We run the internal transport in other people's factories, and we build and maintain our own trucks. We now need a laser-guided driverless pallet stacker, about 60 a year. It carries 1,000 kg with the load's centre 600 mm from its rear face. Loads are 800 x 1,200 pallets, entered from the 800 end (two openings, 228 wide and 100 clear from the floor, either side of a 145 block), and steel bins 1,150 x 800 x 510 with 108 clear under the floor and 690 between the feet. It has to set them down at stations up to 2.0 m high, and the lift shouldn't take more than 25 seconds.

The sites are tight: doorways 2.4 m high, truck no longer than 2.65 m or wider than 1.05 m, and no more than 1,150 kg with its battery. Floors are level, dry concrete with joints. I want 1.0 m/s on the long runs. People walk in the same aisles, so it must stop before it reaches someone at that speed, and stop on touch when it creeps into a station. Work to ISO 3691-4. Our reflectors are on the columns between 1.8 and 2.2 m up, and it must see them all round while travelling.

It runs on 24 V and must last an 8-hour shift, driving half the time with a dozen full lifts an hour. Our charging plates lie on the floor, 5 mm high, 100 A, two poles 180 mm apart. When guidance is down, someone on foot must be able to drive it out of the way. Our technicians work on site with hand tools: one person must change the battery without a crane, and a drive motor must come out without draining or opening the gearing.

# The design

**What the brief fixes**

x runs along the forks from the steering axis, z up from the floor. I plan on a truck of 880 kg, so 1,880 kg laden. The worst cases are full load at full height, a laden stop from top speed, and turning the wheel on the spot.

**Decisions**

1. **Carry the load over wheels, not against a counterweight.** A counterbalanced truck has about 1.5 m of body behind the forks. With its front axle 150 mm behind the heel and its own centre 0.65 m behind that axle, it needs 1,000 x 0.75 / 0.65 = 1,150 kg just to balance. That is the whole mass limit with no margin. Two legs therefore run under the forks, inside the pallet's openings. The load stops at x = 852, so its centre is at 1,452, exactly over the bogie pivots.

2. **Fit leg and fork into 100 mm.** The legs are 120 x 60 x 6 box, with their tops at 79. The forks are inverted channels of 8 mm plate that drop over them, with tops at 90. Each fork is 185 wide and they are 570 over both, which suits the pallet and the bin. Each leg carries about 6.3 kN at its bogie. Over 755 mm to the front of the sill that gives 4.8 kN m, about 130 MPa in S355. Two 74 mm rollers per leg rock on a pivot, so a floor joint lifts one at a time.

3. **Stiffen the fork root.** Each fork carries 4.9 kN at about 650 mm. The plain channel would see some 180 MPa. Two 8 mm ribs inside, 600 long, bring it to 110–120 MPa, about a third of yield.

4. **Two mast stages, because of the doorway.** On a fixed mast the upper carriage roller would need track up to about 2.7 m. Here an inner mast rises 1,100 and two chains double it to 2,200. Closed, the mast is 1,654 high.

5. **Two cylinders at the sides.** The rams must push (1,000 + 109) x 9.81 x 2 + 97 x 9.81 = 22.7 kN, with the carriage at 109 kg and the inner mast at 97. Two 35 mm bores give 1,924 mm², so 118 bar; relief is at 140. One central ram would bend the head with 10.9 kN x 190 mm = 2.1 kN m. From the sides it is 10.9 x 122.5 mm = 1.3 kN m, which a 40 x 54 beam takes at 92 MPa. The 25 mm rods buckle at about 32 kN over their free 1,110 mm, against 13.5 kN at relief. A 20 mm rod would buckle at 13.2.

6. **Rollers for the overturning moment.** The chains lift at x = 627, 825 behind the load. Over a roller spacing of 370, each carriage roller sees 9.81 x 825 / 370 / 2 = 10.9 kN, nearer 11.5 with the carriage's own weight. The bought rollers are rated 40 kN static. They come in diameter grades, so the rolled tracks need no machining.

7. **One steered drive wheel.** Two fixed drive wheels would scrub against the load rollers, which have no room to swivel under a 90 mm fork. So one central 250 x 80 wheel drives and steers ±90°, with sprung castors beside it.
   - Traction: 2 % rolling resistance plus 0.5 m/s² needs 1.3 kN, or 164 N m. The motor gives 7.2 N m x 27.3, less losses, about 175, with 330 peak.
   - Steering: even with the whole truck on the wheel, friction of 0.6 x 8.6 kN x 28 mm (the tyre's 80 mm / √8) takes about 146 N m. A 35 N m gearmotor through 17:102 teeth gives about 180.
   - Structure: a 160 x 295 crossed roller bearing hangs under a 15 mm drive plate. The plate is milled, never welded, and is levelled on shims. Two pins stop the swivel plate at ±95°.

8. **A motor that lifts out.** It stands on the steering axis, screwed down from above. Its pilot carries an O-ring, and the oil level lies below the joint. With the hood, the deck sheet, the tiller and its hub and the steering encoder off, and the wheel encoder and brake unscrewed from its top, it comes out with its pinion and no oil is lost.

9. **See the reflectors over everything.** A scanner on the moving mast head would change height. A welded gantry on the deck, tied to the fixed mast, puts the beam at 2,030, above the closed mast.

10. **Stop in two ways.** A safety scanner under the skirt watches 1.2 m ahead. The 16 N m brake gives 16 x 27.3 / 0.125 = 3.5 kN, so about 0.4 m from 1.2 m/s, plus about 0.2 m of reaction. Switching edges 70 deep ring the front and sides for creeping at 0.3 m/s, where braking takes about 25 mm and the brake's 0.05 s another 15. That leaves 5 of the edges' 45 of crush for their own switching travel, which has to be worked out; if they need more, the creep speed comes down. The relay allows full speed only hood first, nearly straight, with the forks low.

11. **A battery that rolls out sideways.** Twelve 315 Ah cells in a 794 x 210 tray set the 800 mm body. The tray stands on four rollers. Two hand knobs hold it, with a sill at each side, of which one comes off for a change. No tool passes over the cells. A collector under the bay travels 25 above the floor and lowers onto the charging plate.

12. **Cables that move.** The steering cables hang in a U with 430 between clamps, of which full lock takes an estimated 405. Two carriage cables run over the chain pulleys at the chain's own radius, and sprung grips take up chain wear.

**Making 60 a year**

- Frame, mast, carriage, gantry and tray: laser-cut plate and sawn sections, jig-welded and coated. No press tools.
- Gear leg: sand-cast ductile iron, since pot, boss and neck flow into each other.
- Shafts, gears, pulleys and most cylinder parts: turned, with gears hobbed. The spiral bevel pair is bought lapped as a set.
- Hood: vacuum-formed ABS, drafted 1.5° at the sides and 3° on top.
- Tiller head: sintered PA12, because it is hollow with two closed grips.
- Bought: motors, brake, bearings, mast rollers, wheels, pump unit, cells, sensors and controllers.

**Assembly and service**

1. Weld and coat the chassis, masts, carriage, gantry and tray.
2. Shim and bolt the drive plate; fit bogies, castors, battery rollers and collector.
3. Fit the electrical panel, safety scanner and pump.
4. Build the drive unit on the bench, shim the bevel mesh, and lift it in from below. Add the traction motor, brake and encoder from above.
5. Fit the deck and tiller.
6. Build the mast lying down, with its cylinders, carriage and chains, then crane it on and bolt it.
7. Fit the gantry, hoses and harness; roll in the battery; fit covers and bumpers.
8. Test stops and brake; calibrate steering, scanner and fork height.

**Check against the brief**

| Target | Verdict |
|---|---|
| 1,000 kg at 600 mm | Met by calculation: legs 130 MPa and fork root 120 against 355, rams 118 bar against 140; proof load to be tested |
| Pallet and bin | Met: tops at 90 under 100 and 108; 570 over both forks within 601 and 690, and 200 between them for the 145 block |
| Set down at 2.0 m | Met in height: forks reach 2,290, a bin's feet 2,182. The legs go in under the load, so a station must be open at the floor, over 79 high and 505 wide. Question to the buyer: are they all? |
| Lift within 25 s | Met: 2,200 at 120 mm/s takes 18 s |
| 2.4 m doorway | Met: 2,114 over the beacon |
| 2.65 x 1.05 m | Met: 2,368 x 940 over the edges |
| 1,150 kg | Met on the estimate of 880; to be weighed |
| 1.0 m/s | Met hood first, 1.2; forks first only 0.3 |
| Stop before a person, ISO 3691-4 | To be tested hood first; missed forks first, where no safety scanner looks ahead. One must be added that also guards the load's far end; where it sees past the legs has to be worked out |
| Stop on touch | Missed at the fork tips, which have light sensors and no switching edge, and at the bare leg ends, which lead at floor level once the forks are up; front and sides to be tested. All four need a sprung nose on a safety switch, with more travel than the stop takes. With the load up that is over 40 mm, as braking forks first takes weight off the drive wheel; it has to be calculated. A load reaches past the tips, so the added scanner must guard its end in the station too, with a field shaped to the place |
| Reflectors at 1.8–2.2 m, all round | Met with the forks under about 800 (beam at 2,030); missed above that, where the raised mast hides part of the view while it creeps into a high station. A scanner above the raised mast, at 2,754, would not pass the doorway. Question to the buyer: may it creep in on the reflectors still in view and its wheel encoder? |
| 8-hour shift | About 690 W average (driving 320, lifts 190, electronics and steering 180) against 756 W at 80 % discharge; to be tested |
| Charging plates | Met: poles 180 apart, frame 14 clear of the plate |
| Driving on foot | Met in layout: the tiller commands travel and steering through the vehicle computer, without the navigation scanner; to be tried |
| Battery by one person | Met in layout; to be tried with a changing trolley level with the rollers, at 150, which isn't drawn yet |
| Motor out with the gear closed | Met: oil up to the plug at 290, motor's opening from 308 |

**Trade-offs I accept**

- With the load at the top the truck tips sideways at about 8° (245 mm of half base under a centre 1,730 up, with the sprung castors taken as rigid). It travels with the forks low. But it creeps into high stations with the load up, so the castors need hard stops behind their springs, and the truck a tilt test. The stops must leave more travel than a floor joint takes, or the joint unloads the drive wheel and with it the only brake; the lean this allows comes off the 8° and has to be worked out.
- The full brake force is about all the tyre can grip at 0.6, so a dusty floor lengthens the stop. I set the scanner's field from a laden stop on dust, to be measured on the first truck, though a longer field halts the truck more often.
- The chain anchor plate and cross tie see up to 73 MPa if their ends are taken as free: 5.44 kN x 135 mm = 734 N m on 10,070 mm³. The tie is S235 and 65 deep, so 235 / 73 gives 3.2 against yield, in line with the fork root. At 40 deep it would see 190 MPa, which leaves only 1.2. The welded ends relieve this, but I want it strain-gauged.
- The steering loop has only 25 mm to spare, by an estimate for ±90°, while the pins allow ±95°. Its length must be laid out at the pins before release, and the frame's clamp moved if it is short.
- The legs clear the floor by 19 mm, which suits level floors only.

The model below doesn't have the added scanner, the sprung noses or the castors' hard stops yet. All of them hold up its release, and so do the buyer's answers on the reflectors and the stations.

design.py (build123d, millimetres) builds the pieces and their assembly, and ends with product, the parts list, where each made piece names the folder of its shop programs. Its other words: bodies: what moves as one, the first standing still; joins: how the copies of a body hold; joints: a tree, each at 0 in the pose drawn; stops: copies that meet at the end of a range; loops: pins that close a linkage; couples: gears, screws, belts and cables; rolls: how it runs on the floor; springs: their two ends; cables: drawn only; order: each copy with the way it comes from, and how far; show: about six seconds of the product at work; along: threaded on before the wire is fixed; carries: the load of its use; yearly: how many are made in a year; spec: the ratings, loads, sizes and flows of such a product; drives: what moves each axis; tools: tool points with their payload; tolerances: datums, sizes and fits that matter, by piece. Part 1 of 7:

FILE: design.py
"""Laser-guided pallet stacker: one steered drive wheel, a two-stage mast, 1000 kg at 600 mm.
x runs along the forks, z up; the origin is on the floor under the steering axis. The near side is -y."""

import math
from functools import cache

from build123d import *


UP, DOWN, FORE, AFT, FAR, NEAR = (0, 0, 1), (0, 0, -1), (1, 0, 0), (-1, 0, 0), (0, 1, 0), (0, -1, 0)
SIDES = (-1, 1)
PITCH = {3: 0.5, 4: 0.7, 5: 0.8, 6: 1, 8: 1.25, 10: 1.5, 12: 1.75, 14: 2}  # ISO 261, coarse
CLEAR = {3: 3.4, 4: 4.5, 5: 5.5, 6: 6.6, 8: 9, 10: 11, 12: 13.5, 14: 15.5}  # ISO 273, medium
HEX_KEY = {3: 2.5, 4: 3, 5: 4, 6: 5, 8: 6, 10: 8, 12: 10}
EDGE_BREAK = 0.3  # on cut edges that a hand meets; what is too large for the tumbler is brushed


def polar(r, degrees, centre=(0, 0)):
    return centre[0] + r * math.cos(math.radians(degrees)), centre[1] + r * math.sin(math.radians(degrees))


def circle_of(count, diameter, start=0):
    return [polar(diameter / 2, start + 360 * k / count) for k in range(count)]


def grid(u, v, du, dv):
    return [(u + a * du / 2, v + b * dv / 2) for a in SIDES for b in SIDES]


# ---- Chassis
HALF, SIDE_T = 400, 8  # half width, side plates
INSIDE = HALF - SIDE_T
NOSE_X, SKIRT_X, SKIRT_R = -350, -227, 100  # front of the skirt, its ends, its corners
BELLY_Z, BEAM_TOP, SKIRT_Z, SKIRT_TOP, DECK_Z = 40, 95, 170, 250, 840
POST_FOOT, POST_X = (205, 335), 231  # the side post's front edge, at its foot and top
BAY_X, BAY_END, BAY_Z, BAY_SILL, BAY_TOP = 345, 565, 150, 160, 762  # battery bay
BULKHEAD_T, WALL_T, FLOOR_T, BAY_FLOOR_T, HEAD_T = 6, 12, 8, 8, 8
BULKHEAD_X = BAY_X - BULKHEAD_T
BAY_FLOOR_TOP = BAY_Z - 4  # the battery stands clear of it, on rollers
BAY_ROLLER_D, BAY_ROLLER_L, BAY_ROLLER_Y, BAY_AXLE_D = 40, 196, (-295, -95, 95, 295), 15
BAY_AXLE_SHIM = 2  # at each end of an axle; shims of 0 to 4 take up what the welding leaves
BAY_AXLE_L = BAY_END - BAY_X - 2 * BAY_AXLE_SHIM
BAY_ROLLER_AXES = [(y, BAY_Z - BAY_ROLLER_D / 2) for y in BAY_ROLLER_Y]
BAY_PLATE_END, BAY_PLATE_T, BAY_PLATE_SCREWS = 620, 6, [(437, 122), (530, 98), (608, 142)]  # the sill, which comes off for a battery change
BATTERY_KNOBS, KNOB_HOLE = [(s * 358, 772) for s in SIDES], 10  # they draw the tray to the mast wall from outside, by hand
WALL_FRONT, WALL_TOP = BAY_END + WALL_T, 790
FLOOR_TOP = SKIRT_Z + FLOOR_T
HEAD_Z, HEAD_X, HEAD_HALF = DECK_Z - HEAD_T, -164, 304  # plate under the deck
WELL_D, WEB_Y, WEB_T, RIB_Y, RIB_T = 440, 230, 8, 110, 8  # drive well, webs and deck ribs
BEAM = (60, 50, 5)  # bumper beam
LIFT_EYE, LIFT_EYE_D = (297, 755), 30
HOSE_Y, HOSE_Z, DUCT_Y, DUCT_D = 355, 112, 60, 36  # ways for hoses and harness under the battery
FLOOR_WAYS, FLOOR_WAY_D = [(100, 325), (290, 0)], 50
BATTERY_WAY, BATTERY_WAY_D = (170, 794), 50
PLUG_L, PLUG_H, PLUG_DEPTH, PLUG_POLES = 190, 42, 104, (80, 52)  # battery plug, under the lid; plus and minus stand so far from the bulkhead
PLUG_SCREWS = [(s * (PLUG_L / 2 + 8), BATTERY_WAY[1]) for s in SIDES]
SKIRT_TAB_Y, SKIRT_TAB_W, SKIRT_TAB_H = 278, 30, 18  # behind the hood's rim
CLIP_SCREWS = [(110, 235), (110, 119), (155, 94)]
GUARD_SCANNER_X, GUARD_SCANNER_HEAD, GUARD_SCANNER_DROP = -282, 90, 66  # it looks out through the slot under the skirt
GUARD_SCANNER_SCREWS = [(GUARD_SCANNER_X, s * 64) for s in SIDES]

# ---- Legs and idle wheels
LEG_Y, LEG_W, LEG_H, LEG_WALL, LEG_Z, LEG_END = 192.5, 120, 60, 6, 19, 1310
LEG_TOP = LEG_Z + LEG_H
SILL_X = WALL_FRONT + LEG_W / 2
NOSE_T, NOSE_H, NOSE_R, NOSE_BEND_X = 10, 50, 80, 1515
NOSE_BLOCK, NOSE_BLOCK_H, NOSE_LAP = LEG_W - 2 * NOSE_T, 47, 50  # it reaches from inside the leg so far between the halves of the nose
BOGIE_X, BOGIE_Z = 1452, 52
BOGIE_BASE, LINK_T, LINK_Y, AXLE_D = 96, 10, 44.5, 20
ROLLER_D, ROLLER_W = 74, 70
SPACER_L = LINK_Y - LINK_T / 2 - ROLLER_W / 2 - 0.1
CASTOR_X, CASTOR_Y, CASTOR_D, CASTOR_TRAIL, CASTOR_HOLES = -100, 285, 125, 35, (105, 80)

# ---- Bumper
RAIL_Z, RAIL_TOP, RAIL_SCREW_Z, RAIL_T, RAIL_DEPTH = 30, 88, 74, 5, 14
SIDE_RAIL, FRONT_RAIL, RAIL_MITRE = (-290, 570), 790, 40  # along the top edge; the ends slope outward from it
EDGE_DEPTH, SIDE_EDGE, FRONT_EDGE = 70, (-360, 620), 940
SIDE_RAIL_SCREWS = [-390 + 195 * k for k in range(5)]  # from the rail's middle
SIDE_RAIL_X = sum(SIDE_RAIL) / 2
FRONT_RAIL_SCREWS = [-370 + 185 * k for k in range(5)]

# ---- Drive unit
WHEEL_D, WHEEL_W, WHEEL_WEB, WHEEL_PILOT = 250, 80, (-24, -10), 45
AXLE_Z = WHEEL_D / 2
WHEEL_BOLTS = circle_of(5, 80, 90)
SPUR_M, MOTOR_TEETH, SPUR_TEETH, BEVEL_TEETH, CROWN_TEETH, BEVEL_M = 2, 18, 84, 7, 41, 3.5
BACKLASH = 0.06  # of the module, off each gear
BEVEL_FACE, BEVEL_ADDENDUM, BEVEL_SHIFT, BEVEL_CLEARANCE = 22, 0.85, 0.54, 0.19  # the last three in modules
SHIM_T = 1  # as drawn; each shim is picked at assembly
LAY_Y = SPUR_M * (MOTOR_TEETH + SPUR_TEETH) / 2  # the bevel pinion's shaft
TAPER_30207, TAPER_30204 = (35, 72, 18.25, 17, 15), (20, 47, 15.25, 14, 12)  # ISO 355: bore, outside, width, cone, cup
SHOULDER_Y, SHOULDER_END, BOSS_Y, POT_Y, POT_FLOOR, POT_FACE = 36.25, 52, 6, 56, 68, 140  # along the wheel shaft
POT_D, POT_BORE, POT_MOUTH, BOSS_D, NECK_W, CAST_DRAFT = 188, 156, 160, 100, 108, 1.5
COVER_BOLTS = circle_of(6, 174)
CROWN_SEAT, PULLER_HOLES = 34.98, circle_of(2, 80, 90)  # the crown wheel slides on its keys, and two M8 screws jack it off
OIL_PLUG_D, OIL_PLUG_PITCH, DRAIN_AT, OIL_WAY_D = 16, 1.5, (0, -59), 9  # DIN 908 plugs
CROWN_END, SHAFT_END, CROWN_KEY_Y = 109, 120, 89
LAY_SEAT_Z, LEG_FACE_Z, LAY_CAP_Z, CASE_FLOOR_Z, CASE_TOP = 207, 258, 262, 268, 308  # heights in the gear
LAY_BORE = TAPER_30204[1] + 0.02  # the pinion's cups slide in it, each against a shim
LAY_CONE_TOP = LAY_CAP_Z - TAPER_30204[2] + TAPER_30204[3]
SPUR_Z, SPUR_W, LAY_KEY_Z = 280, 18, 280
CASE_R, CASE_NOSE_R, CASE_ROOM, CASE_NOSE_ROOM, SWIVEL_R, SWIVEL_T = 108, 58, 90, 38, 112, 15
LEG_BOLTS, LEG_DOWEL, LEG_DOWEL_D, LEG_DOWEL_IN = grid(0, LAY_Y - 1, 72, 50), (40, LAY_Y), 8, 11
OIL_WAY = (-LEG_DOWEL[0], LAY_Y)
LEVEL_PLUG_AT, BREATHER_AT, BREATHER_D = (0, LAY_Y + CASE_R - 1, 290), (0, 1.5 - CASE_NOSE_R, 299), 10  # each on a flat of the spur case
CASE_BOLTS = [polar(99, a, (0, LAY_Y)) for a in range(0, 181, 36)] + [polar(48, a) for a in (180, 235, 305, 360)]
CASE_DOWELS = [polar(99, a, (0, LAY_Y)) for a in (18, 162)]
SWIVEL_TOP = CASE_TOP + SWIVEL_T
STEER_M, RING_TEETH, PINION_TEETH, RING_H, RING_FACE, RING_BORE = 3, 102, 17, 33, (8, 31), 148
STEER_X = STEER_M * (RING_TEETH + PINION_TEETH) / 2
SLEW_BORE, SLEW_D, SLEW_H, SLEW_RECESS = 160, 295, 35, 3  # crossed roller bearing
SLEW_Z = SWIVEL_TOP + RING_H
SLEW_INNER, SLEW_OUTER = circle_of(12, 184), circle_of(12, 270, 15)
RING_DOWELS = [polar(92, a) for a in (195, 345)]
PLATE_T, PLATE_WAY, PLATE_CLAMPS = 15, 245, grid(0, 0, 280, 360)  # drive plate
PLATE_Z = SLEW_Z + SLEW_H - SLEW_RECESS
PLATE_TOP = PLATE_Z + PLATE_T
PLATE_HALF, PLATE_BAR, PLATE_BAR_X, WEB_TOP = 236, (30, 20), (-180, 230), PLATE_Z - SHIM_T  # it is bolted on after welding, level on its shims
PLATE_BAR_Y, PLATE_SCREW_X = WEB_Y - (WEB_T + PLATE_BAR[0]) / 2, (-155, 25, 205)
PLATE_SCREWS = [(x, s * PLATE_BAR_Y) for s in SIDES for x in PLATE_SCREW_X]
STEER_NOSE, STEER_HOLES, STEER_FLANGE_T, PINION_Z, PINION_W = 58, (40, 104), 8, 329, 27
STEER_RANGE, STEER_STOP, STOP_PIN_R, STOP_PIN_D = 90, 95, 185, 30
STOP_ANGLE = STEER_STOP + math.degrees(math.acos((STOP_PIN_R**2 + LAY_Y**2 - (CASE_R + STOP_PIN_D / 2) ** 2) / (2 * STOP_PIN_R * LAY_Y)))
STOP_PINS = [polar(STOP_PIN_R, 90 + s * STOP_ANGLE) for s in SIDES]
MOTOR_D, MOTOR_H, MOTOR_PILOT, BRAKE_H = 144, 262, 60, 48
MOTOR_TOP = SWIVEL_TOP + MOTOR_H
PILOT_SEAL, PILOT_GROOVE = (57, 2), (-5.6, -2.9)  # an O-ring in the motor's pilot
MOTOR_FLANGE_D, MOTOR_FLANGE_T, MOTOR_BOLTS = 208, 10, [SLEW_INNER[k] for k in (1, 5, 7, 11)]  # the flange lies on the slewing bearing's inner ring
BRAKE_BOLTS, ENCODER_BOLTS = circle_of(3, 112, 90), circle_of(2, 72)
ENCODER_H, CLAMP_RING_D, CLAMP_RING_H, CLAMP_SLIT = 34, 30, 10, 1.5  # the wheel encoder, and the slit ring over it that grips the motor's shaft
CLAMP_RING_Z = ENCODER_H + 1
CLAMP_SCREW_AT = (-4, 10, CLAMP_RING_Z + CLAMP_RING_H / 2)  # under its head
MOTOR_STUD_Z, MOTOR_STUDS = 560, (-33, -11, 11, 33)
LOOP_LANES = [*zip(MOTOR_STUDS, (10, 10, 4, 4)), (-50, 5), (50, 5), (0, 5)]  # place and diameter in both clamps: armature, field, brake, both outputs of the encoder
LOOP_CLAMP, LOOP_SCREWS = (120, 16, 20), [(s * 22, 0) for s in SIDES]
MOTOR_CLAMP_AT, FRAME_CLAMP_AT, LOOP_HANGER_T = (0, -87, 520), (-20, -282, 690), 6
PUMP_AT, PUMP_HOLES, PUMP_PORT_Z = (240, 315), (160, 100), 415

# ---- Mast, drawn closed; as it stands the cylinders are out by RAISED. Both masts are welded in jigs that hold them by their tracks, and pressed parallel within 1.
STROKE, RAISED = 1100, 310
CHANNEL_W, CHANNEL_H, CHANNEL_T = 100, 45, 15
OUTER_X, OUTER_Y, OUTER_TOP = 642, 325, 1645  # middle of the web, its outside, its top
INNER_X, INNER_Y, INNER_Z, INNER_TOP = 657, 269, 85, 1654
OUTER_BACK, INNER_BACK = OUTER_X - CHANNEL_W / 2, INNER_X - CHANNEL_W / 2
MAST_BEAM_Z, MAST_BEAM_H, MAST_BEAM_WAIST, MAST_BOLT_Y, MAST_WASHER_T = (210, 700), 80, 36, 358, 3.4  # the bolts end short of the battery
MAST_BOLTS = [(s * MAST_BOLT_Y, dz) for s in SIDES for dz in (-20, 20)]
TIE_X, TIE_TOP, TIE_H, TIE_T, TIE_R, ANCHOR_PLATE_T = 495, 1443, 65, 10, 15, 15
BAND_X, BAND_H, BAND_T, BAND_R = 545, 45, 8, 20
BAND_Z = INNER_TOP - BAND_H
HEAD_BEAM_T = 40  # inside the band
MAST_ROLLER_Z, CARRIAGE_ROLLER_Z = (125, 510), (120, 490)
TOP_STOP_T = 20  # it shuts the top of each inner channel, 9 over the carriage's roller at full lift
TRACK_ROLLER_D, TRACK_ROLLER_W = 69.6, 26  # the middle of five grades, 69.0 to 70.2; each is picked 0.2 to 0.5 under the tightest place of its track
PAD_H, PAD_SHANK, PAD_SHIM = 4, 11, 2  # shims of 0 to 4 leave each pad 0.5 at the tightest place of the stroke
MAST_BOSS, CARRIAGE_BOSS, STUB_SPIGOT, STUB_END = 14, 6, 12, 20.5
SEAT_GRIP, CUP_GRIP, PIN_GRIP = 0.02, 0.04, 0.02  # interference: bearings, the cups of taper roller bearings, dowel pins
DOWEL_SLIP, MOUTH_LEAD_IN = 6.03, 1  # the hole that slips over a dowel, and the lead-in for the cover's O-ring
BALL_6204, BALL_6206 = (20, 47, 14, 28.6), (30, 62, 16, 40.3)  # ISO 15: bore, outside, width, inner ring
TRACK_BEARING_RING = (25, TRACK_ROLLER_D, 17, 34.7)  # the same for the mast rollers
PULLEY_X, PULLEY_Z, PULLEY_R, PULLEY_Y, CHAIN_Y, CHAIN_D = 580, 1550, 47, 206, 190, 13  # a tread of 81 is over five pitches of the chain, as ISO 4347 asks
CORD_Y, CORD_D = 174.5, 5  # the carriage's cables are of the highly flexible kind, and bend at 9 diameters
HANGER_X, HANGER_Z, HANGER_T, HANGER_HOLE = 522, 1490, 15, (550, 1503)
HANGER_Y = INNER_Y - CHANNEL_H
PULLEY_SPIGOT, KEEPER_D, KEEPER_L, KEEPER_AT = 35, 12, 76, polar(PULLEY_R + 16, 135, (PULLEY_X, PULLEY_Z))  # the keeper holds a slack chain in its groove
CORD_CLIP_AT, CARRIAGE_CLIP_AT, CLIP_REACH = (564, 130), (642, 92), 15  # the screws of the clips at both ends of the carriage's cables
CORD_GRIP_Y, CORD_GRIP_REACH, CORD_GRIP_H, CORD_GRIP_PLAY, CORD_GRIP_TRAVEL = 165, 20, 20, 10, 30  # a sprung grip keeps each cable taut, and follows 2 % of chain wear
CORD_GRIP_X, SLACK_Y, SLACK_DROP = PULLEY_X + PULLEY_R + CORD_GRIP_REACH, 125, 60  # the slack hangs under the chain bar
CORD_SPRING = (1, 11.5, 70, 18)  # wire, outside, fitted length, turns; 100 free, it pulls the cable with 15 N, and 30 N at the end of its travel
ANCHOR_LENGTH, ANCHOR_HEAD, ANCHOR_D, ANCHOR_RISE = 135, 30, 26, 32
ANCHOR_SLOT, ANCHOR_FINGER, ANCHOR_SLOT_Z, ANCHOR_PIN_Z = 3, 2.2, 12, 22.5  # for the end link of a leaf chain, ISO 4347 LH1023
GUARD_X, GUARD_T, GUARD_Z, GUARD_TOP, GUARD_HALF = 585, 4, 855, 1357, 312
GUARD_SCREWS = [(s * 297, z) for s in SIDES for z in (882, 1223)]
LOW_SWITCH, HIGH_SWITCH, SENSING_GAP, FLUSH_GAP = (-190, 115), (OUTER_X + 19, 1630), 4, 2  # the gap is set by each switch's thread
FOOT_BAR_T, SWITCH_L = 12, 66
LOW_SWITCH_X = INNER_BACK - FOOT_BAR_T - SENSING_GAP  # it sees the inner mast's foot bar
HIGH_SWITCH_Y = INNER_Y + MAST_BOSS + TRACK_ROLLER_W - 2 + FLUSH_GAP  # it sees the upper roller
VANE_X, VANE_Z = (563, 620), 1490  # band and vane lie before the height switch until the forks are 350 up
HEIGHT_SWITCH, HEIGHT_SWITCH_Z, HEIGHT_SENSE_Z = (28, 30, 85), 1555, 1620  # its size, its foot and the middle of its sensing face
HEIGHT_SWITCH_Y = INNER_Y + BAND_T + SENSING_GAP
HEIGHT_SWITCH_SCREWS = [(HEIGHT_SWITCH_Y + HEIGHT_SWITCH[1] / 2, HEIGHT_SWITCH_Z + dz) for dz in (12, 42)]
MAST_SCREW = (-304, 1623)  # it shuts the hole that takes a crane eye
DRAW_WIRE_X, DRAW_WIRE_SCREWS = 655, (-45, 45)

# ---- Lift cylinders
RAM_X, RAM_Y, BARREL_D, BARREL_BORE, ROD_D = 717, 312.5, 45, 35, 25
SEAT_TOP, SEAT_SIZE, SEAT_H, BASE_H, BASE_SPIGOT, PORT_Z, PISTON_H = 330, 50, 40, 45, 6, 20, 39
SLEEVE_Z, SLEEVE_H, GLAND_H, GLAND_THREAD = 1528, 50, 22, 40
LUG_Z, LUG_H, LUG_T, LUG_FOOT = 1610, 24, 20, 1520  # its nose lies on the rod, and its leg on the front of the inner upright
SLEEVE_D, SLEEVE_SOCKET, SEAL_LEAD_IN = 49, 8, 6.5  # the head sits over the barrel, and its bore narrows at 15 degrees to lead the seal in
PORT_FACE, PORT_SPOT = BARREL_D / 2 - 3, 21  # the flat that the valve seals on
PISTON_Z = SEAT_TOP + BASE_H + BASE_SPIGOT
ROD_Z = PISTON_Z + PISTON_H
GLAND_Z = SLEEVE_Z + SLEEVE_H
STRAP_T, STRAP_X = 2, 662
STRAP_SCREWS = [(STRAP_X + 11, TIE_TOP - TIE_H / 2 + dz) for dz in (-10, 10)]

# ---- Carriage, drawn lowered
FORK_X, FORK_L, FORK_W, FORK_H, FORK_T, FORK_R, FORK_TOP = 798, 1150, 185, 60, 8, 12, 90
FORK_HALF = LEG_Y + FORK_W / 2
FORK_TAPER, FORK_TIP_HALF = (985, 1065, 1085, 1120), 60  # the flanges rise, end, and run out through their bends into the taper of the tip
FORK_RIB_Y, FORK_RIB_T, FORK_RIB_L = 68.5, 8, 600
HEEL_T, HEEL_Z, HEEL_TOP, GUSSET_X, GUSSET_T, CARRIAGE_TOP, TOP_BAR_T, TOP_BAR_H = 40, 20, 215, 750, 15, 500, 20, 100
CHEEK_Y, CHEEK_T, CHAIN_BAR_X, CHAIN_BAR_Z, CHAIN_BAR_T = 221, 15, (610, 710), 230, 20
TIP_SENSOR_X, TIP_SENSOR_SCREWS = 1045, (-14, 14)
LOAD_SWITCH_Z, FLAP_SCREWS = 112, [(s * 25, 200) for s in SIDES]
CONDUIT_D, CONDUIT_BORE, CONDUIT_L = 10, 6, 960  # inside each fork's inner flange
CORD_WAY_Y, CORD_WAY_Z = LEG_Y - FORK_W / 2 + FORK_T + CONDUIT_D / 2, 50
JUNCTION = (662, 0, 90, 50, 30)  # x, y and size of the box on the chain bar
JUNCTION_SCREWS = [(JUNCTION[0] + s * (JUNCTION[3] / 2 + 7), JUNCTION[1]) for s in SIDES]
BIN_X, BIN_L, BIN_W, BIN_UNDER, BIN_H = 846, 1150, 800, 108, 378
FLAP_X, FLAP_T, FLAP_FREE = BIN_X + 5.7, 0.8, 8  # as the bin holds it; without a bin it springs so many degrees off its switch
LOAD_SWITCH_X = FLAP_X - FLAP_T - SENSING_GAP
LOAD_STOP_X, LOAD_STOP_Y, LOAD_STOP_H, LOAD_STOP_T = BIN_X + 6, 72, 100, 20  # the load ends here, with the flap still 4 off its switch

# ---- Covers
SKIN_T = 2
SKIN_Y = HALF + SKIN_T
HOOD_X, HOOD_LEAN, HOOD_R, HOOD_EDGE, HOOD_WALL = -356, 6.8, 95, 18, 3
HOOD_TOP_DRAFT, HOOD_SIDE_DRAFT, RECESS_HALF, RECESS_TOP, RECESS_DEPTH = 3, 1.5, 245, 432, 7
SEAM = [(-10, DECK_Z + 5), (-47, 345), (-85, SKIRT_TOP)]  # the hood's rear edge
SEAM_GAP, HOOD_GAP = 3, 0.5  # its posts hold the hood clear of the skirt
HOOD_SCREW_X, HOOD_SCREW_Y, HOOD_POST_D = -230, 252, 25
DECK_X, DECK_END, DECK_HALF, DECK_LIP = -170, 203, 310, 16
DECK_SCREWS = grid(20, 0, 340, 584)
PANEL_R, PANEL_SCREW, PANEL_TOP_SCREW = 8, (55, 285), (85, 328)
FAN_AT, FAN_HOLES, GRILLE_SIZE, GRILLE_T, HORN_AT = (108, 436), 105, 124, 2, (163, 688)
GRILLE_SCREWS, GRILLE_EDGE_SCREWS = grid(0, 0, FAN_HOLES, FAN_HOLES), grid(0, 0, 72, FAN_HOLES)
FAN_GAP = 0.8  # washers keep the fan off the tips of the grille's screws
PANEL_TAB = (185, 210, 310, 346)  # it lies on the side post
MAST_COVER_X, MAST_COVER_END, MAST_COVER_Z, MAST_COVER_TOP, MAST_COVER_STEP = 595, 700, 60, 810, 645
MAST_COVER_SCREWS = [(662, 750), (665, 462), (627, 216), (610, 175)]
LID_X, LID_END, LID_TOP, LID_R, LID_PIVOT, LID_EAR, LID_OPEN, LID_PLAY = 366, 575, 850, 4, (380, 832), 12, 98, 1.3
LID_VENT_X, LID_VENT_HALF, LID_VENT_H = (380, 565), 95, 12  # the raised panel on the lid
LID_SHOULDER, DISC_SPRING = 4, (16, 8.2, 0.6, 1.05)  # DIN 2093 B 16: outside, bore, thickness, free height
HANDLE_X, HANDLE_Y, HANDLE_SPAN, HANDLE_H = 467, 366, 130, 40
BUTTON_HOLE = 22.3  # IEC 60947-5-1
STOP_BUTTON_AT, AMBER_LAMP_AT = (30, 362), (157, 350)
CLEAR_LAMP_AT, KEY_SWITCH_AT, KEYPAD_AT, DOOR_SENDER_AT = (-105, 0), (121, 22), (135, 172), (72, 248)
MAT_AT, MAT_SIZE, MAT_T = (15, -185), (300, 90), 3

# ---- Battery
TRAY_X, TRAY_END, TRAY_HALF, TRAY_TOP, TRAY_T, TRAY_END_T, TRAY_EYE = 355, BAY_END, 397, 760, 3, 5, (480, 738)
TRAY_LUG = (8, 40, 24)  # on the tray's rim, tapped for a knob
CELLS, CELL_L, CELL_W, CELL_H, POLE_X, POLE_H = 12, 198, 65, 515, 60, 14  # EN 60254-2
CELL_X, CELL_Z = (TRAY_X + TRAY_END) / 2, BAY_Z + TRAY_T
CELL_Y = [(k - (CELLS - 1) / 2) * CELL_W for k in range(CELLS)]
POLE_TOP, LINK_H = CELL_Z + CELL_H + POLE_H, 6
CHARGE_SCREWS = [(CELL_X + s * 85, 0) for s in SIDES]
COLLECTOR_Z, COLLECTOR_STROKE, COLLECTOR_POLE_Y, COLLECTOR_H = 25, 24, 90, 90  # drawn in, as it travels; the floor plate is 5 high, and the frame clears it by 14

# ---- Gantry and scanner
GANTRY_X, GANTRY_Y, GANTRY_BOX, KNEE_Z, KNEE_ANGLE, NECK_Z, NECK_ANGLE = 200, 242, (80, 40, 3), 922, 45, 1670, 31
GANTRY_TOP, TOP_PLATE_T, TOP_PLATE_X, TOP_PLATE_HALF = 1920, 8, (154, 396), 120
FOOT_X, FOOT_HALF, FOOT_T = (205, 345), 308, 10
FOOT_TOP = DECK_Z + FOOT_T
FOOT_SCREWS = grid(288, 0, 76, 574)
FOOT_WAY_X = GANTRY_X + KNEE_Z - FOOT_TOP
NECK_L = (GANTRY_TOP - NECK_Z) / math.cos(math.radians(NECK_ANGLE))
GUSSET_DROP, BROW_H, GANTRY_SHEET, RUNG_Z, RUNG_D, POST_WAY_Z, NECK_WAY, GANTRY_WAY_D = 200, 48, 4, 1530, 10, 1478, 170, 24
STAY_T, STAY_X, STAY_SCREWS = 5, GANTRY_X - 10, [(520, s * 110) for s in SIDES]
SCANNER_X, SCANNER_Z, SCANNER_D, SCANNER_PLATE, SCANNER_PLATE_T = 275, 1952, 156, 176, 6
LEVEL_STUDS, SCANNER_SCREWS, MODEM_AT = grid(0, 0, 150, 150), circle_of(3, 110), (335, 0)

# ---- Tiller
COLUMN_D, COLUMN_BORE, COLUMN_TOP, TILLER_PIVOT, TILLER_LEAN, TILLER_DOWN = 57, 20, 1012, (6, 1092), 3.5, 80
JOURNAL_D, BUSH_D, BUSH_L, BUSH_FLANGE, HUB_D, HUB_SPIGOT, HUB_Z, HUB_BOLT_R = 40, 46, 20, 3, 90, 56, 770, 37
HUB_BOLTS = circle_of(4, 2 * HUB_BOLT_R, 45)
TILLER_TURN = 80  # the grips stay 33 clear of the gantry (ISO 13854 asks 25); the controller turns the wheel through 90 for it
STOP_ARM_L, STOP_ARM_W, STOP_ARM_T, STOP_ARM_D, COLUMN_FLATS = 120, 24, 12, 60, 34
STOP_TAB_X = STOP_ARM_W / 2 / math.sin(math.radians(TILLER_TURN)) - (RIB_Y - RIB_T / 2) / math.tan(math.radians(TILLER_TURN))
COLUMN_PLAY, FLATS_TOP = 0.5, HUB_Z - BUSH_FLANGE  # end play, between the stop arm and the lower bush
STOP_ARM_Z = FLATS_TOP - COLUMN_PLAY - STOP_ARM_T
SENSOR_POST_D, SENSOR_POST_L, SENSOR_BORE, SENSOR_FLAT = 10, 22, 30, 14
SENSOR_POSTS, SENSOR_Z = [polar(HUB_BOLT_R, s * 45) for s in SIDES], HUB_Z - SENSOR_POST_L
ARM_BOX, ARM_TAIL, ARM_MITRE, ARM_L, ARM_SCREWS = (70, 50, 3), 30, 30, 285, [(-18, 268), (18, 268)]
YOKE_T, YOKE_BASE_T, YOKE_Y, PIVOT_D, STOP_BAR_D = 8, 12, 30, 16, 10
STRUT_FOOT, STRUT_HEAD, STRUT_LUG_T, STRUT_LUG_Y = (-46, 1047), (-46, 220), 10, -13  # the head in the arm's own frame
HEAD_TOP, GRIP_HALF, GRIP_Z, THUMB_Z, HEAD_HALF_W = 450, 160, 384, 428, 36
HEAD_WALL = 4
BRAKE_ZONE_R, BRAKE_ZONE_D, TILLER_SWITCH_L = 28, 16, 36  # upright and right down, a hole in the arm lies before the switch, and the truck brakes
BRAKE_ZONES = [polar(BRAKE_ZONE_R, 90 + s * TILLER_DOWN / 2) for s in SIDES]
TILLER_SWITCH_AT, YOKE_WAY = polar(BRAKE_ZONE_R, 90 + TILLER_DOWN / 2 + TILLER_LEAN, TILLER_PIVOT), (0, 1040)

# ---- Electrical panel: y, z, width, height, depth of each unit
E_PANEL, E_PANEL_T, UNIT_FOOT = (-385, 235, 425, 750), 6, 5
E_PANEL_X = BULKHEAD_X - E_PANEL_T
E_PANEL_SCREWS = grid(-75, 587.5, 596, 301)
CONTROLLER, COMPUTER, AMPLIFIER = (-270, 515, 170, 130, 65), (-270, 675, 170, 100, 80), (-110, 495, 110, 90, 45)
SAFETY_RELAY, MINUS_BAR = (68, 688, 150, 80, 85), (184, 680, 80, 30, 30)
BRANCH_FUSES, CONTROL_FUSE, CHARGE_FUSE, MAIN_FUSE = (-102, 595, 160, 40, 40), (4, 595, 44, 40, 30), (55, 595, 50, 40, 40), (150, 595, 130, 40, 40)
SECOND_CONTACTOR, MAIN_CONTACTOR, PUMP_CONTACTOR = (0, 495, 70, 80, 70), (85, 495, 70, 80, 70), (170, 495, 60, 80, 70)
CONVERTER, CHARGE_CONTACTOR = (-110, 300, 160, 70, 45), (120, 290, 60, 80, 70)  # on the bulkhead, below the panel
UNITS = [CONTROLLER, COMPUTER, AMPLIFIER, SAFETY_RELAY, MINUS_BAR, BRANCH_FUSES, CONTROL_FUSE, CHARGE_FUSE, MAIN_FUSE, SECOND_CONTACTOR, MAIN_CONTACTOR, PUMP_CONTACTOR]
UNIT_SCREWS, LOW_UNIT_SCREWS = ([(y, z + s * (h / 2 + 7)) for y, z, w, h, d in units for s in SIDES] for units in (UNITS, (CONVERTER, CHARGE_CONTACTOR)))
SOCKETS = {CONTROLLER: (3, 1), COMPUTER: (6, 2), AMPLIFIER: (3, 1), SAFETY_RELAY: (6, 4), CONVERTER: (3, 2),  # columns and rows; each socket has a coding of its own
           **dict.fromkeys((SECOND_CONTACTOR, MAIN_CONTACTOR, PUMP_CONTACTOR, CHARGE_CONTACTOR), (1, 1))}
POWER_STUDS = {CONTROLLER: 6, AMPLIFIER: 4, MINUS_BAR: 4, BRANCH_FUSES: 4, **dict.fromkeys((CONTROL_FUSE, CHARGE_FUSE, MAIN_FUSE, SECOND_CONTACTOR, MAIN_CONTACTOR, PUMP_CONTACTOR, CHARGE_CONTACTOR), 2)}
SOCKET_ROW = 20
BOARD_AT, BOARD_SIZE, BOARD_CORNER, BOARD_T, BOARD_POST = (-88, 693), (140, 100), 3, 1.6, 10
BOARD_HOLES = grid(0, 0, 128, 88)
BOARD_ROW, BOARD_PITCH, BOARD_SOCKET_H = 39, 14, 9  # two rows of latching sockets, no two alike
BOARD_INPUTS = ["key", "tiller", "potentiometer", "bottom", "top", "carriage", "sender", "can"]
BOARD_OUTPUTS = ["pump", "valve", None, "lamps", "beacon", "horn", "fan", "supply"]
BOARD_SOCKETS = {name: ((k - 3.5) * BOARD_PITCH, s * BOARD_ROW) for s, row in ((1, BOARD_INPUTS), (-1, BOARD_OUTPUTS)) for k, name in enumerate(row) if name}


# ---- Features that many pieces share

def at(point, way=UP, turn=0):
    """A place whose z points along way; its y is up if it lies on its side."""
    across = Vector(FORE) if abs(way[2]) > 0.9 else Vector(UP).cross(Vector(way))
    return Plane(point, x_dir=across, z_dir=way).location * Rot(0, 0, turn)


def plan(z):
    return Plane.XY.offset(z)


def side_view(y):
    """Sketch plane (x, z) at y; it extrudes toward the near side."""
    return Plane.XZ.offset(-y)


def end_view(x):
    """Sketch plane (y, z) at x; it extrudes toward the forks."""
    return Plane.YZ.offset(x)


def outline(plane, *corners):
    """A sketch through corners (u, v); a third number rounds the corner, or chamfers it if negative."""
    if sum(a[0] * b[1] - b[0] * a[1] for a, b in zip(corners, corners[1:] + corners[:1])) < 0:
        corners = corners[::-1]
    runs = []
    for before, corner, after in zip(corners[-1:] + corners[:-1], corners, corners[1:] + corners[:1]):
        p, r = Vector(corner[:2]), corner[2] if len(corner) > 2 else 0
        a, b = (Vector(before[:2]) - p).normalized(), (Vector(after[:2]) - p).normalized()
        half = math.radians(a.get_angle(b)) / 2
        if r > 0:
            runs.append((p + a * r / math.tan(half), p + (a + b).normalized() * (r / math.sin(half) - r), p + b * r / math.tan(half)))
        else:
            runs.append((p - a * r, p - b * r) if r else (p,))
    with BuildSketch(plane) as sketch:
        with BuildLine():
            for run, following in zip(runs, runs[1:] + runs[:1]):
                if len(run) > 1:
                    ThreePointArc(*run) if len(run) == 3 else Line(*run)
                if (run[-1] - following[0]).length > 1e-6:
                    Line(run[-1], following[0])
        make_face()
    return sketch.sketch


def oblong(plane, u0, u1, v0, v1, r=0):
    return outline(plane, (u0, v0, r), (u1, v0, r), (u1, v1, r), (u0, v1, r))


def mirrored(*corners):
    """The corners of one half, followed by their images about u = 0."""
    return (*corners, *[(-c[0], *c[1:]) for c in corners[::-1]])


def half_section(*corners):
    """The sketch (radius, z) of a turned piece."""
    return outline(Plane.XZ, *corners)


def ring_section(bore, outside, z0, z1, edge=0):
    return half_section((bore / 2, z0, -edge * bool(bore)), (outside / 2, z0, -edge), (outside / 2, z1, -edge), (bore / 2, z1, -edge * bool(bore)))


def box_section(plane, w, h, wall):
    """EN 10219 hollow section."""
    with BuildSketch(plane) as sketch:
        RectangleRounded(w, h, 2 * wall)
        RectangleRounded(w - 2 * wall, h - 2 * wall, wall, mode=Mode.SUBTRACT)
    return sketch.sketch


def pear(plane, r0, r1, distance):
    """Two circles, at the origin and at distance along v, joined by their tangents."""
    lean = math.degrees(math.asin((r0 - r1) / distance))
    with BuildSketch(plane) as sketch:
        Circle(r0)
        with Locations((0, distance)):
            Circle(r1)
        Polygon(*mirrored(polar(r0, lean), polar(r1, lean, (0, distance))), align=None)
    return sketch.sketch


def gear_outline(plane, module, teeth, backlash):
    """Involute teeth of 20 degrees, 2.25 modules deep; the first stands on u."""
    pitch_r = module * teeth / 2
    base_r, root_r, tip_r = pitch_r * math.cos(math.radians(20)), pitch_r - 1.25 * module, pitch_r + module
    involute = lambda r: math.tan(a := math.acos(min(base_r / r, 1))) - a
    half = lambda r: math.degrees((math.pi * module / 2 - backlash) / (2 * pitch_r) + involute(pitch_r) - involute(r))
    low_r = max(base_r, root_r)
    radii = [low_r, (low_r + pitch_r) / 2, pitch_r, (pitch_r + tip_r) / 2, tip_r]
    edges = []
    for middle in (360 * k / teeth for k in range(teeth)):
        rising, falling = ([polar(r, middle + s * half(r)) for r in radii] for s in SIDES)
        feet = [polar(root_r, middle + a) for a in (-half(low_r), half(low_r), 360 / teeth - half(low_r))]
        edges += [Edge.make_spline(rising), Edge.make_line(rising[-1], falling[-1]), Edge.make_spline(falling), Edge.make_line(*feet[1:])]
        if low_r > root_r:
            edges += [Edge.make_line(feet[0], rising[0]), Edge.make_line(falling[0], feet[1])]
    return plane * Face(Wire(edges))


def on_z(z, points):
    return [(u, v, z) for u, v in points]


def on_y(y, points):
    return [(u, y, v) for u, v in points]


def on_x(x, points):
    return [(x, u, v) for u, v in points]


def boss(d, points, way, length, mode=Mode.ADD):
    with Locations(*[at(p, way) for p in points]):
        Cylinder(d / 2, length, align=(Align.CENTER, Align.CENTER, Align.MIN), mode=mode)


def drill(d, points, way, depth):
    boss(d, points, way, depth, Mode.SUBTRACT)


def tap(d, points, way, depth):
    """Blind threads, with the core drilled three pitches deeper."""
    drill(d, points, way, depth)
    drill(round(d - PITCH[d] + 0.01, 1), points, way, depth + 3 * PITCH[d])


def countersink(d, points, way, depth):
    """Holes for ISO 10642 screws."""
    drill(CLEAR[d], points, way, depth)
    with Locations(*[at(p, way) for p in points]):
        Cone(1.12 * d, d / 2, 0.62 * d, align=(Align.CENTER, Align.CENTER, Align.MIN), mode=Mode.SUBTRACT)


def block(x0, x1, y0, y1, z0, z1, mode=Mode.ADD):
    with Locations((x0, y0, z0)):
        Box(x1 - x0, y1 - y0, z1 - z0, align=Align.MIN, mode=mode)


def hexagon(across, z, height, mode=Mode.ADD):
    with BuildSketch(plan(z)) as sketch:
        RegularPolygon(across / 2, 6, major_radius=False)
    extrude(sketch.sketch, height, mode=mode)


def key_seat(width, length, floor, z):
    """DIN 6885 seat in a shaft along z; its floor lies at x = floor."""
    extrude(oblong(end_view(floor), -width / 2, width / 2, z - length / 2, z + length / 2, width / 2), math.copysign(width, floor), mode=Mode.SUBTRACT)


def keyway(width, reach, z0, z1):
    """DIN 6885 keyway in a hub along z, out to x = reach."""
    block(*sorted((0, reach)), -width / 2, width / 2, z0, z1, Mode.SUBTRACT)


def break_edges(plate, thickness, size, where=lambda edge: True):
    """Chamfers the cut edges on both faces of a plate, flat or bent; a size of 0 leaves it as it comes off the laser."""
    skins = plate.faces().filter_by(lambda face: 2 * face.area > thickness * sum(edge.length for edge in face.edges()))
    rims = [edge for face in skins for edge in face.edges()]
    if size:
        chamfer([edge for edge in rims if rims.count(edge) == 1 and where(edge)], size)


# ---- Chassis: one weldment

@cache
def make_side_plate(edge=EDGE_BREAK):
    ear_x, ear_z = LID_PIVOT
    with BuildPart() as plate:
        extrude(outline(
            side_view(SIDE_T / 2), (NOSE_X, BELLY_Z), (BAY_END - 20, BELLY_Z), (BAY_END, LEG_Z), (WALL_FRONT + LEG_W, LEG_Z), (WALL_FRONT + LEG_W, MAST_COVER_Z - 5),
            (MAST_COVER_END - 8, MAST_COVER_Z), (MAST_COVER_END - 8, BAY_TOP + 5, 8), (LID_END + 8, BAY_TOP + 5), (LID_END + 8, BAY_TOP - 12), (BAY_END, BAY_TOP - 12),
            (BAY_END, BAY_FLOOR_TOP), (BAY_X, BAY_FLOOR_TOP), (BAY_X, BAY_TOP + 16), (ear_x + LID_EAR, BAY_TOP + 16, 10), (ear_x + LID_EAR, ear_z + LID_EAR, LID_EAR),
            (ear_x - LID_EAR, ear_z + LID_EAR, LID_EAR), (ear_x - LID_EAR, ear_z - 28, 5), (BAY_X, ear_z - 28, 5), (BAY_X, DECK_Z, 18), (POST_X, DECK_Z, 5),
            (POST_FOOT[0] - 5, SKIRT_TOP, 70), (PANEL_SCREW[0] + 18, SKIRT_TOP), (PANEL_SCREW[0] + 18, PANEL_SCREW[1] + 18, 10),
            (PANEL_SCREW[0] - 18, PANEL_SCREW[1] + 18, 10), (PANEL_SCREW[0] - 18, SKIRT_TOP), (SKIRT_X, SKIRT_TOP), (SKIRT_X, BEAM_TOP, 5), (NOSE_X, BEAM_TOP)), SIDE_T)
        x, z = LIFT_EYE
        extrude(oblong(side_view(SIDE_T / 2), x - LIFT_EYE_D / 2, x + LIFT_EYE_D / 2, z - 22, z + 22, LIFT_EYE_D / 2), SIDE_T, mode=Mode.SUBTRACT)  # crane eye
        break_edges(plate, SIDE_T, edge)
        drill(5, on_y(SIDE_T / 2, [(SIDE_RAIL_X + x, RAIL_SCREW_Z) for x in SIDE_RAIL_SCREWS]), NEAR, SIDE_T)
        drill(CLEAR[5], on_y(SIDE_T / 2, CLIP_SCREWS), NEAR, SIDE_T)
        drill(6, on_y(SIDE_T / 2, [PANEL_SCREW, LID_PIVOT, *MAST_COVER_SCREWS, *BAY_PLATE_SCREWS]), NEAR, SIDE_T)
    return plate.part


@cache
def make_battery_sill():
    with BuildPart() as sill:
        extrude(oblong(side_view(BAY_PLATE_T / 2), BAY_X, BAY_PLATE_END, RAIL_TOP + 1, BAY_SILL, 4), BAY_PLATE_T)
        drill(CLEAR[6], on_y(BAY_PLATE_T / 2, BAY_PLATE_SCREWS), NEAR, BAY_PLATE_T)
    return sill.part


def under_bay_ways():
    return [(s * y, HOSE_Z) for s in SIDES for y in (HOSE_Y, DUCT_Y)]


def make_bulkhead(edge=EDGE_BREAK):
    with BuildPart() as plate:
        extrude(oblong(end_view(0), -INSIDE, INSIDE, LEG_Z, HEAD_Z), BULKHEAD_T)
        extrude(oblong(end_view(0), E_PANEL[0] + 60, E_PANEL[1] - 50, E_PANEL[2] + 40, E_PANEL[3] - 40, 30), BULKHEAD_T, mode=Mode.SUBTRACT)
        break_edges(plate, BULKHEAD_T, edge)
        drill(DUCT_D, on_x(0, under_bay_ways()), FORE, BULKHEAD_T)
        drill(BATTERY_WAY_D, on_x(0, [BATTERY_WAY]), FORE, BULKHEAD_T)
        drill(CLEAR[8], on_x(0, BAY_ROLLER_AXES), FORE, BULKHEAD_T)
        drill(6, on_x(0, E_PANEL_SCREWS + PLUG_SCREWS), FORE, BULKHEAD_T)
        drill(4, on_x(0, LOW_UNIT_SCREWS), FORE, BULKHEAD_T)
    return plate.part


def make_mast_wall():
    with BuildPart() as plate:
        extrude(oblong(end_view(0), -INSIDE, INSIDE, LEG_TOP, WALL_TOP), WALL_T)
        extrude(oblong(end_view(0), -OUTER_Y + 20, OUTER_Y - 20, MAST_BEAM_Z[0], MAST_BEAM_Z[1], 50), WALL_T, mode=Mode.SUBTRACT)
        drill(DUCT_D, [(0, s * HOSE_Y, HOSE_Z) for s in SIDES], FORE, WALL_T)
        extrude(oblong(end_view(0), -DUCT_D / 2, DUCT_D / 2, LEG_TOP - DUCT_D, HOSE_Z, 10), WALL_T, mode=Mode.SUBTRACT)
        drill(12, on_x(0, [LOW_SWITCH, *[(y, z + dz) for z in MAST_BEAM_Z for y, dz in MAST_BOLTS]]), FORE, WALL_T)
        drill(KNOB_HOLE, on_x(0, BATTERY_KNOBS), FORE, WALL_T)
        drill(CLEAR[8], on_x(0, BAY_ROLLER_AXES), FORE, WALL_T)
    return plate.part


def make_battery_floor():
    middle, slot = (BAY_X + BAY_END) / 2, (BAY_ROLLER_L / 2 + 2, BAY_ROLLER_D / 2 + 1)
    with BuildPart() as plate:
        extrude(oblong(plan(0), BAY_X, BAY_END, -INSIDE, INSIDE), BAY_FLOOR_T)
        for y in BAY_ROLLER_Y:
            extrude(oblong(plan(0), middle - slot[0], middle + slot[0], y - slot[1], y + slot[1], 2), BAY_FLOOR_T, mode=Mode.SUBTRACT)
        for s in SIDES:
            extrude(oblong(plan(0), BAY_X + 35, BAY_END - 35, s * 195 - 55, s * 195 + 55, 30), BAY_FLOOR_T, mode=Mode.SUBTRACT)  # drains
        drill(6, on_z(0, CHARGE_SCREWS), UP, BAY_FLOOR_T)
    return plate.part


@cache
def make_battery_roller():
    with BuildPart() as roller:
        revolve(ring_section(BAY_AXLE_D - 2.94, BAY_ROLLER_D, -BAY_ROLLER_L / 2, BAY_ROLLER_L / 2, 1), Axis.Z)
    return roller.part


@cache
def make_battery_roller_axle():
    half, neck, r = BAY_AXLE_L / 2, BAY_ROLLER_L / 2 + 0.1, BAY_AXLE_D / 2
    with BuildPart() as axle:
        revolve(half_section((0, -half), (r, -half, -0.5), (r, -neck), (r - 1.5, -neck), (r - 1.5, neck), (r, neck), (r, half, -0.5), (0, half)), Axis.Z)
        for s in SIDES:
            drill(8, [(0, 0, s * half)], (0, 0, -s), 22)
    return axle.part


def castor_screws():
    return [p for s in SIDES for p in grid(CASTOR_X, s * CASTOR_Y, *CASTOR_HOLES)]


def make_floor_plate():
    front, r = NOSE_X + SIDE_T, SKIRT_R - SIDE_T
    with BuildPart() as plate:
        extrude(outline(plan(0), (front, -INSIDE, r), (BULKHEAD_X, -INSIDE), (BULKHEAD_X, INSIDE), (front, INSIDE, r)), FLOOR_T)
        drill(WELL_D, [(0, 0, 0)], UP, FLOOR_T)
        drill(FLOOR_WAY_D, on_z(0, FLOOR_WAYS), UP, FLOOR_T)
        drill(8, on_z(0, castor_screws() + grid(*PUMP_AT, *PUMP_HOLES)), UP, FLOOR_T)
        drill(GUARD_SCANNER_HEAD + 2, [(GUARD_SCANNER_X, 0, 0)], UP, FLOOR_T)
        drill(6, on_z(0, GUARD_SCANNER_SCREWS), UP, FLOOR_T)
    return plate.part


def make_safety_scanner():
    """It stands on its flange, head down; its beam sweeps 140 over the floor."""
    r = GUARD_SCANNER_HEAD / 2
    with BuildPart() as scanner:
        extrude(oblong(plan(0), -22, 22, -74, 74, 8), UNIT_FOOT)
        extrude(oblong(plan(0), -52, 52, -51, 51, 10), 86)
        revolve(half_section((0, 0), (r, 0), (r, -14), (r - 2, -14), (r - 10, 8 - GUARD_SCANNER_DROP), (r - 8, 8 - GUARD_SCANNER_DROP), (r - 8, -GUARD_SCANNER_DROP, 3), (0, -GUARD_SCANNER_DROP)), Axis.Z)
        boss(16, [(0, -25, 86)], UP, 16)  # plug
        drill(CLEAR[6], [(0, y, 0) for x, y in GUARD_SCANNER_SCREWS], UP, UNIT_FOOT)
    return scanner.part


def make_skirt(edge=EDGE_BREAK):
    front, r = NOSE_X + SIDE_T, SKIRT_R - SIDE_T
    with BuildPart() as band:
        extrude(outline(plan(0), (SKIRT_X, -HALF), (NOSE_X, -HALF, SKIRT_R), (NOSE_X, HALF, SKIRT_R), (SKIRT_X, HALF),
                        (SKIRT_X, INSIDE), (front, INSIDE, r), (front, -INSIDE, r), (SKIRT_X, -INSIDE)), SKIRT_TOP - SKIRT_Z)
        with Locations(*[(0, s * SKIRT_TAB_Y, SKIRT_TOP - SKIRT_Z) for s in SIDES]):
            block(NOSE_X, front, -SKIRT_TAB_W / 2, SKIRT_TAB_W / 2, 0, SKIRT_TAB_H)  # they take a knock on the hood
        break_edges(band, SIDE_T, edge)
    return band.part


def make_bumper_beam():
    with BuildPart() as beam:
        extrude(box_section(side_view(INSIDE), *BEAM), 2 * INSIDE)
        drill(5, on_x(-BEAM[0] / 2, [(y, RAIL_SCREW_Z - BEAM_TOP + BEAM[1] / 2) for y in FRONT_RAIL_SCREWS]), FORE, BEAM[2])
    return beam.part


@cache
def make_drive_web():
    with BuildPart() as web:
        extrude(outline(side_view(WEB_T / 2), (-180, FLOOR_TOP), (BULKHEAD_X, FLOOR_TOP), (BULKHEAD_X, WEB_TOP), (-180, WEB_TOP)), WEB_T)
        for x in (-50, 190):
            extrude(oblong(side_view(WEB_T / 2), x - 85, x + 85, FLOOR_TOP + 45, PLATE_Z - 45, 40), WEB_T, mode=Mode.SUBTRACT)
    return web.part


@cache
def make_drive_seat():
    w, h = PLATE_BAR
    with BuildPart() as bar:
        block(*PLATE_BAR_X, -w / 2, w / 2, -h / 2, h / 2)
        drill(12, [(x, 0, h / 2) for x in PLATE_SCREW_X], DOWN, h)
    return bar.part


def steer_screws():
    return [p for s in (1, -1) for p in grid(s * STEER_X, 0, *STEER_HOLES)]

def make_drive_plate():
    half = PLATE_HALF
    with BuildPart() as plate:
        extrude(outline(plan(0), (-230, -150, 20), (-185, -half, 20), (230, -half, 20), (230, half, 20), (-185, half, 20), (-230, 150, 20)), PLATE_T)
        drill(PLATE_WAY, [(0, 0, 0)], UP, PLATE_T)
        drill(CLEAR[8], on_z(0, PLATE_CLAMPS), UP, PLATE_T)  # hold it for milling
        drill(SLEW_D + 0.1, [(0, 0, 0)], UP, SLEW_RECESS)  # pilot of the slewing bearing
        drill(STEER_NOSE, [(s * STEER_X, 0, 0) for s in SIDES], UP, PLATE_T)
        drill(CLEAR[10], on_z(0, SLEW_OUTER), UP, PLATE_T)
        drill(6, on_z(0, steer_screws()), UP, PLATE_T)
        drill(CLEAR[12], on_z(0, PLATE_SCREWS), UP, PLATE_T)
        countersink(12, on_z(PLATE_T, STOP_PINS), DOWN, PLATE_T)
    return plate.part


@cache
def make_steering_stop():
    with BuildPart() as pin:
        boss(STOP_PIN_D, [(0, 0, 0)], DOWN, PLATE_Z - CASE_TOP - 3)
        tap(12, [(0, 0, 0)], DOWN, 24)
    return pin.part


def make_head_plate():
    ear_x, ear_y = PANEL_TOP_SCREW
    half = [(HEAD_X, HEAD_HALF, 10), (ear_x - 20, HEAD_HALF), (ear_x - 20, ear_y + 16, 8), (ear_x + 20, ear_y + 16, 8), (ear_x + 20, HEAD_HALF),
            (POST_X, HEAD_HALF), (POST_X, INSIDE), (BAY_X, INSIDE)]
    with BuildPart() as plate:
        extrude(outline(plan(0), *half, *[(c[0], -c[1], *c[2:]) for c in half[::-1]]), HEAD_T)
        for s in SIDES:
            extrude(oblong(plan(0), HEAD_X + 30, DECK_END - 22, s * 205 - 72, s * 205 + 72, 20), HEAD_T, mode=Mode.SUBTRACT)
        drill(HUB_SPIGOT + 0.3, [(0, 0, 0)], UP, HEAD_T)
        drill(44, on_z(0, [CLEAR_LAMP_AT, KEY_SWITCH_AT]), UP, HEAD_T)
        drill(28, on_z(0, [(FOOT_WAY_X, GANTRY_Y)]), UP, HEAD_T)
        countersink(6, on_z(HEAD_T, HUB_BOLTS), DOWN, HEAD_T)
        drill(8, on_z(0, FOOT_SCREWS), UP, HEAD_T)
        drill(6, on_z(0, DECK_SCREWS + [(ear_x, s * ear_y) for s in SIDES]), UP, HEAD_T)
    return plate.part


@cache
def make_deck_rib():
    with BuildPart() as rib:
        extrude(outline(side_view(RIB_T / 2), (HEAD_X + 25, 0), (HEAD_X + 25, -20), (BULKHEAD_X - 90, -72), (BULKHEAD_X, -72), (BULKHEAD_X, 0)), RIB_T)
        extrude(oblong(side_view(RIB_T / 2), STOP_TAB_X, STOP_TAB_X + 40, STOP_ARM_Z - 2 - HEAD_Z, -10, 2), RIB_T)  # stops the tiller's swivel
    return rib.part


def make_cable_hanger():
    with BuildPart() as hanger:
        extrude(outline(side_view(0), (-32, -15, 6), (32, -15, 6), (32, HEAD_Z - FRAME_CLAMP_AT[2]), (-32, HEAD_Z - FRAME_CLAMP_AT[2])), LOOP_HANGER_T)
        drill(5, on_y(0, LOOP_SCREWS), NEAR, LOOP_HANGER_T)
    return hanger.part


@cache
def make_cable_clamp():
    """Its two halves, drawn as one, grip the cables of the steering loop"""
    w, h, t = LOOP_CLAMP
    with BuildPart() as clamp:
        extrude(oblong(plan(0), -w / 2, w / 2, -h / 2, h / 2, 3), t)
        for x, d in LOOP_LANES:
            drill(d, [(x, -h / 2, t / 2)], FAR, h)
        drill(CLEAR[5], on_z(0, LOOP_SCREWS), UP, t)
    return clamp.part


def hood_top(x):
    return DECK_Z - (SEAM[0][0] - x) * math.tan(math.radians(HOOD_TOP_DRAFT))


def hood_screw(s, above=0):
    """Square to the hood's top, at a fastener."""
    return Pos(HOOD_SCREW_X, s * HOOD_SCREW_Y, hood_top(HOOD_SCREW_X)) * Rot(0, -HOOD_TOP_DRAFT, 0) * Pos(0, 0, above)


HOOD_POST_L = (hood_top(HOOD_SCREW_X) - FLOOR_TOP) / math.cos(math.radians(HOOD_TOP_DRAFT)) + HOOD_GAP - HOOD_WALL


@cache
def make_hood_post():
    with BuildPart() as post:
        boss(HOOD_POST_D, [(0, 0, 0)], DOWN, HOOD_POST_L + 5)
        split(bisect_by=Plane(Pos(0, 0, -HOOD_POST_L) * Rot(0, HOOD_TOP_DRAFT, 0)))
        tap(8, [(0, 0, 0)], DOWN, 16)
    return post.part
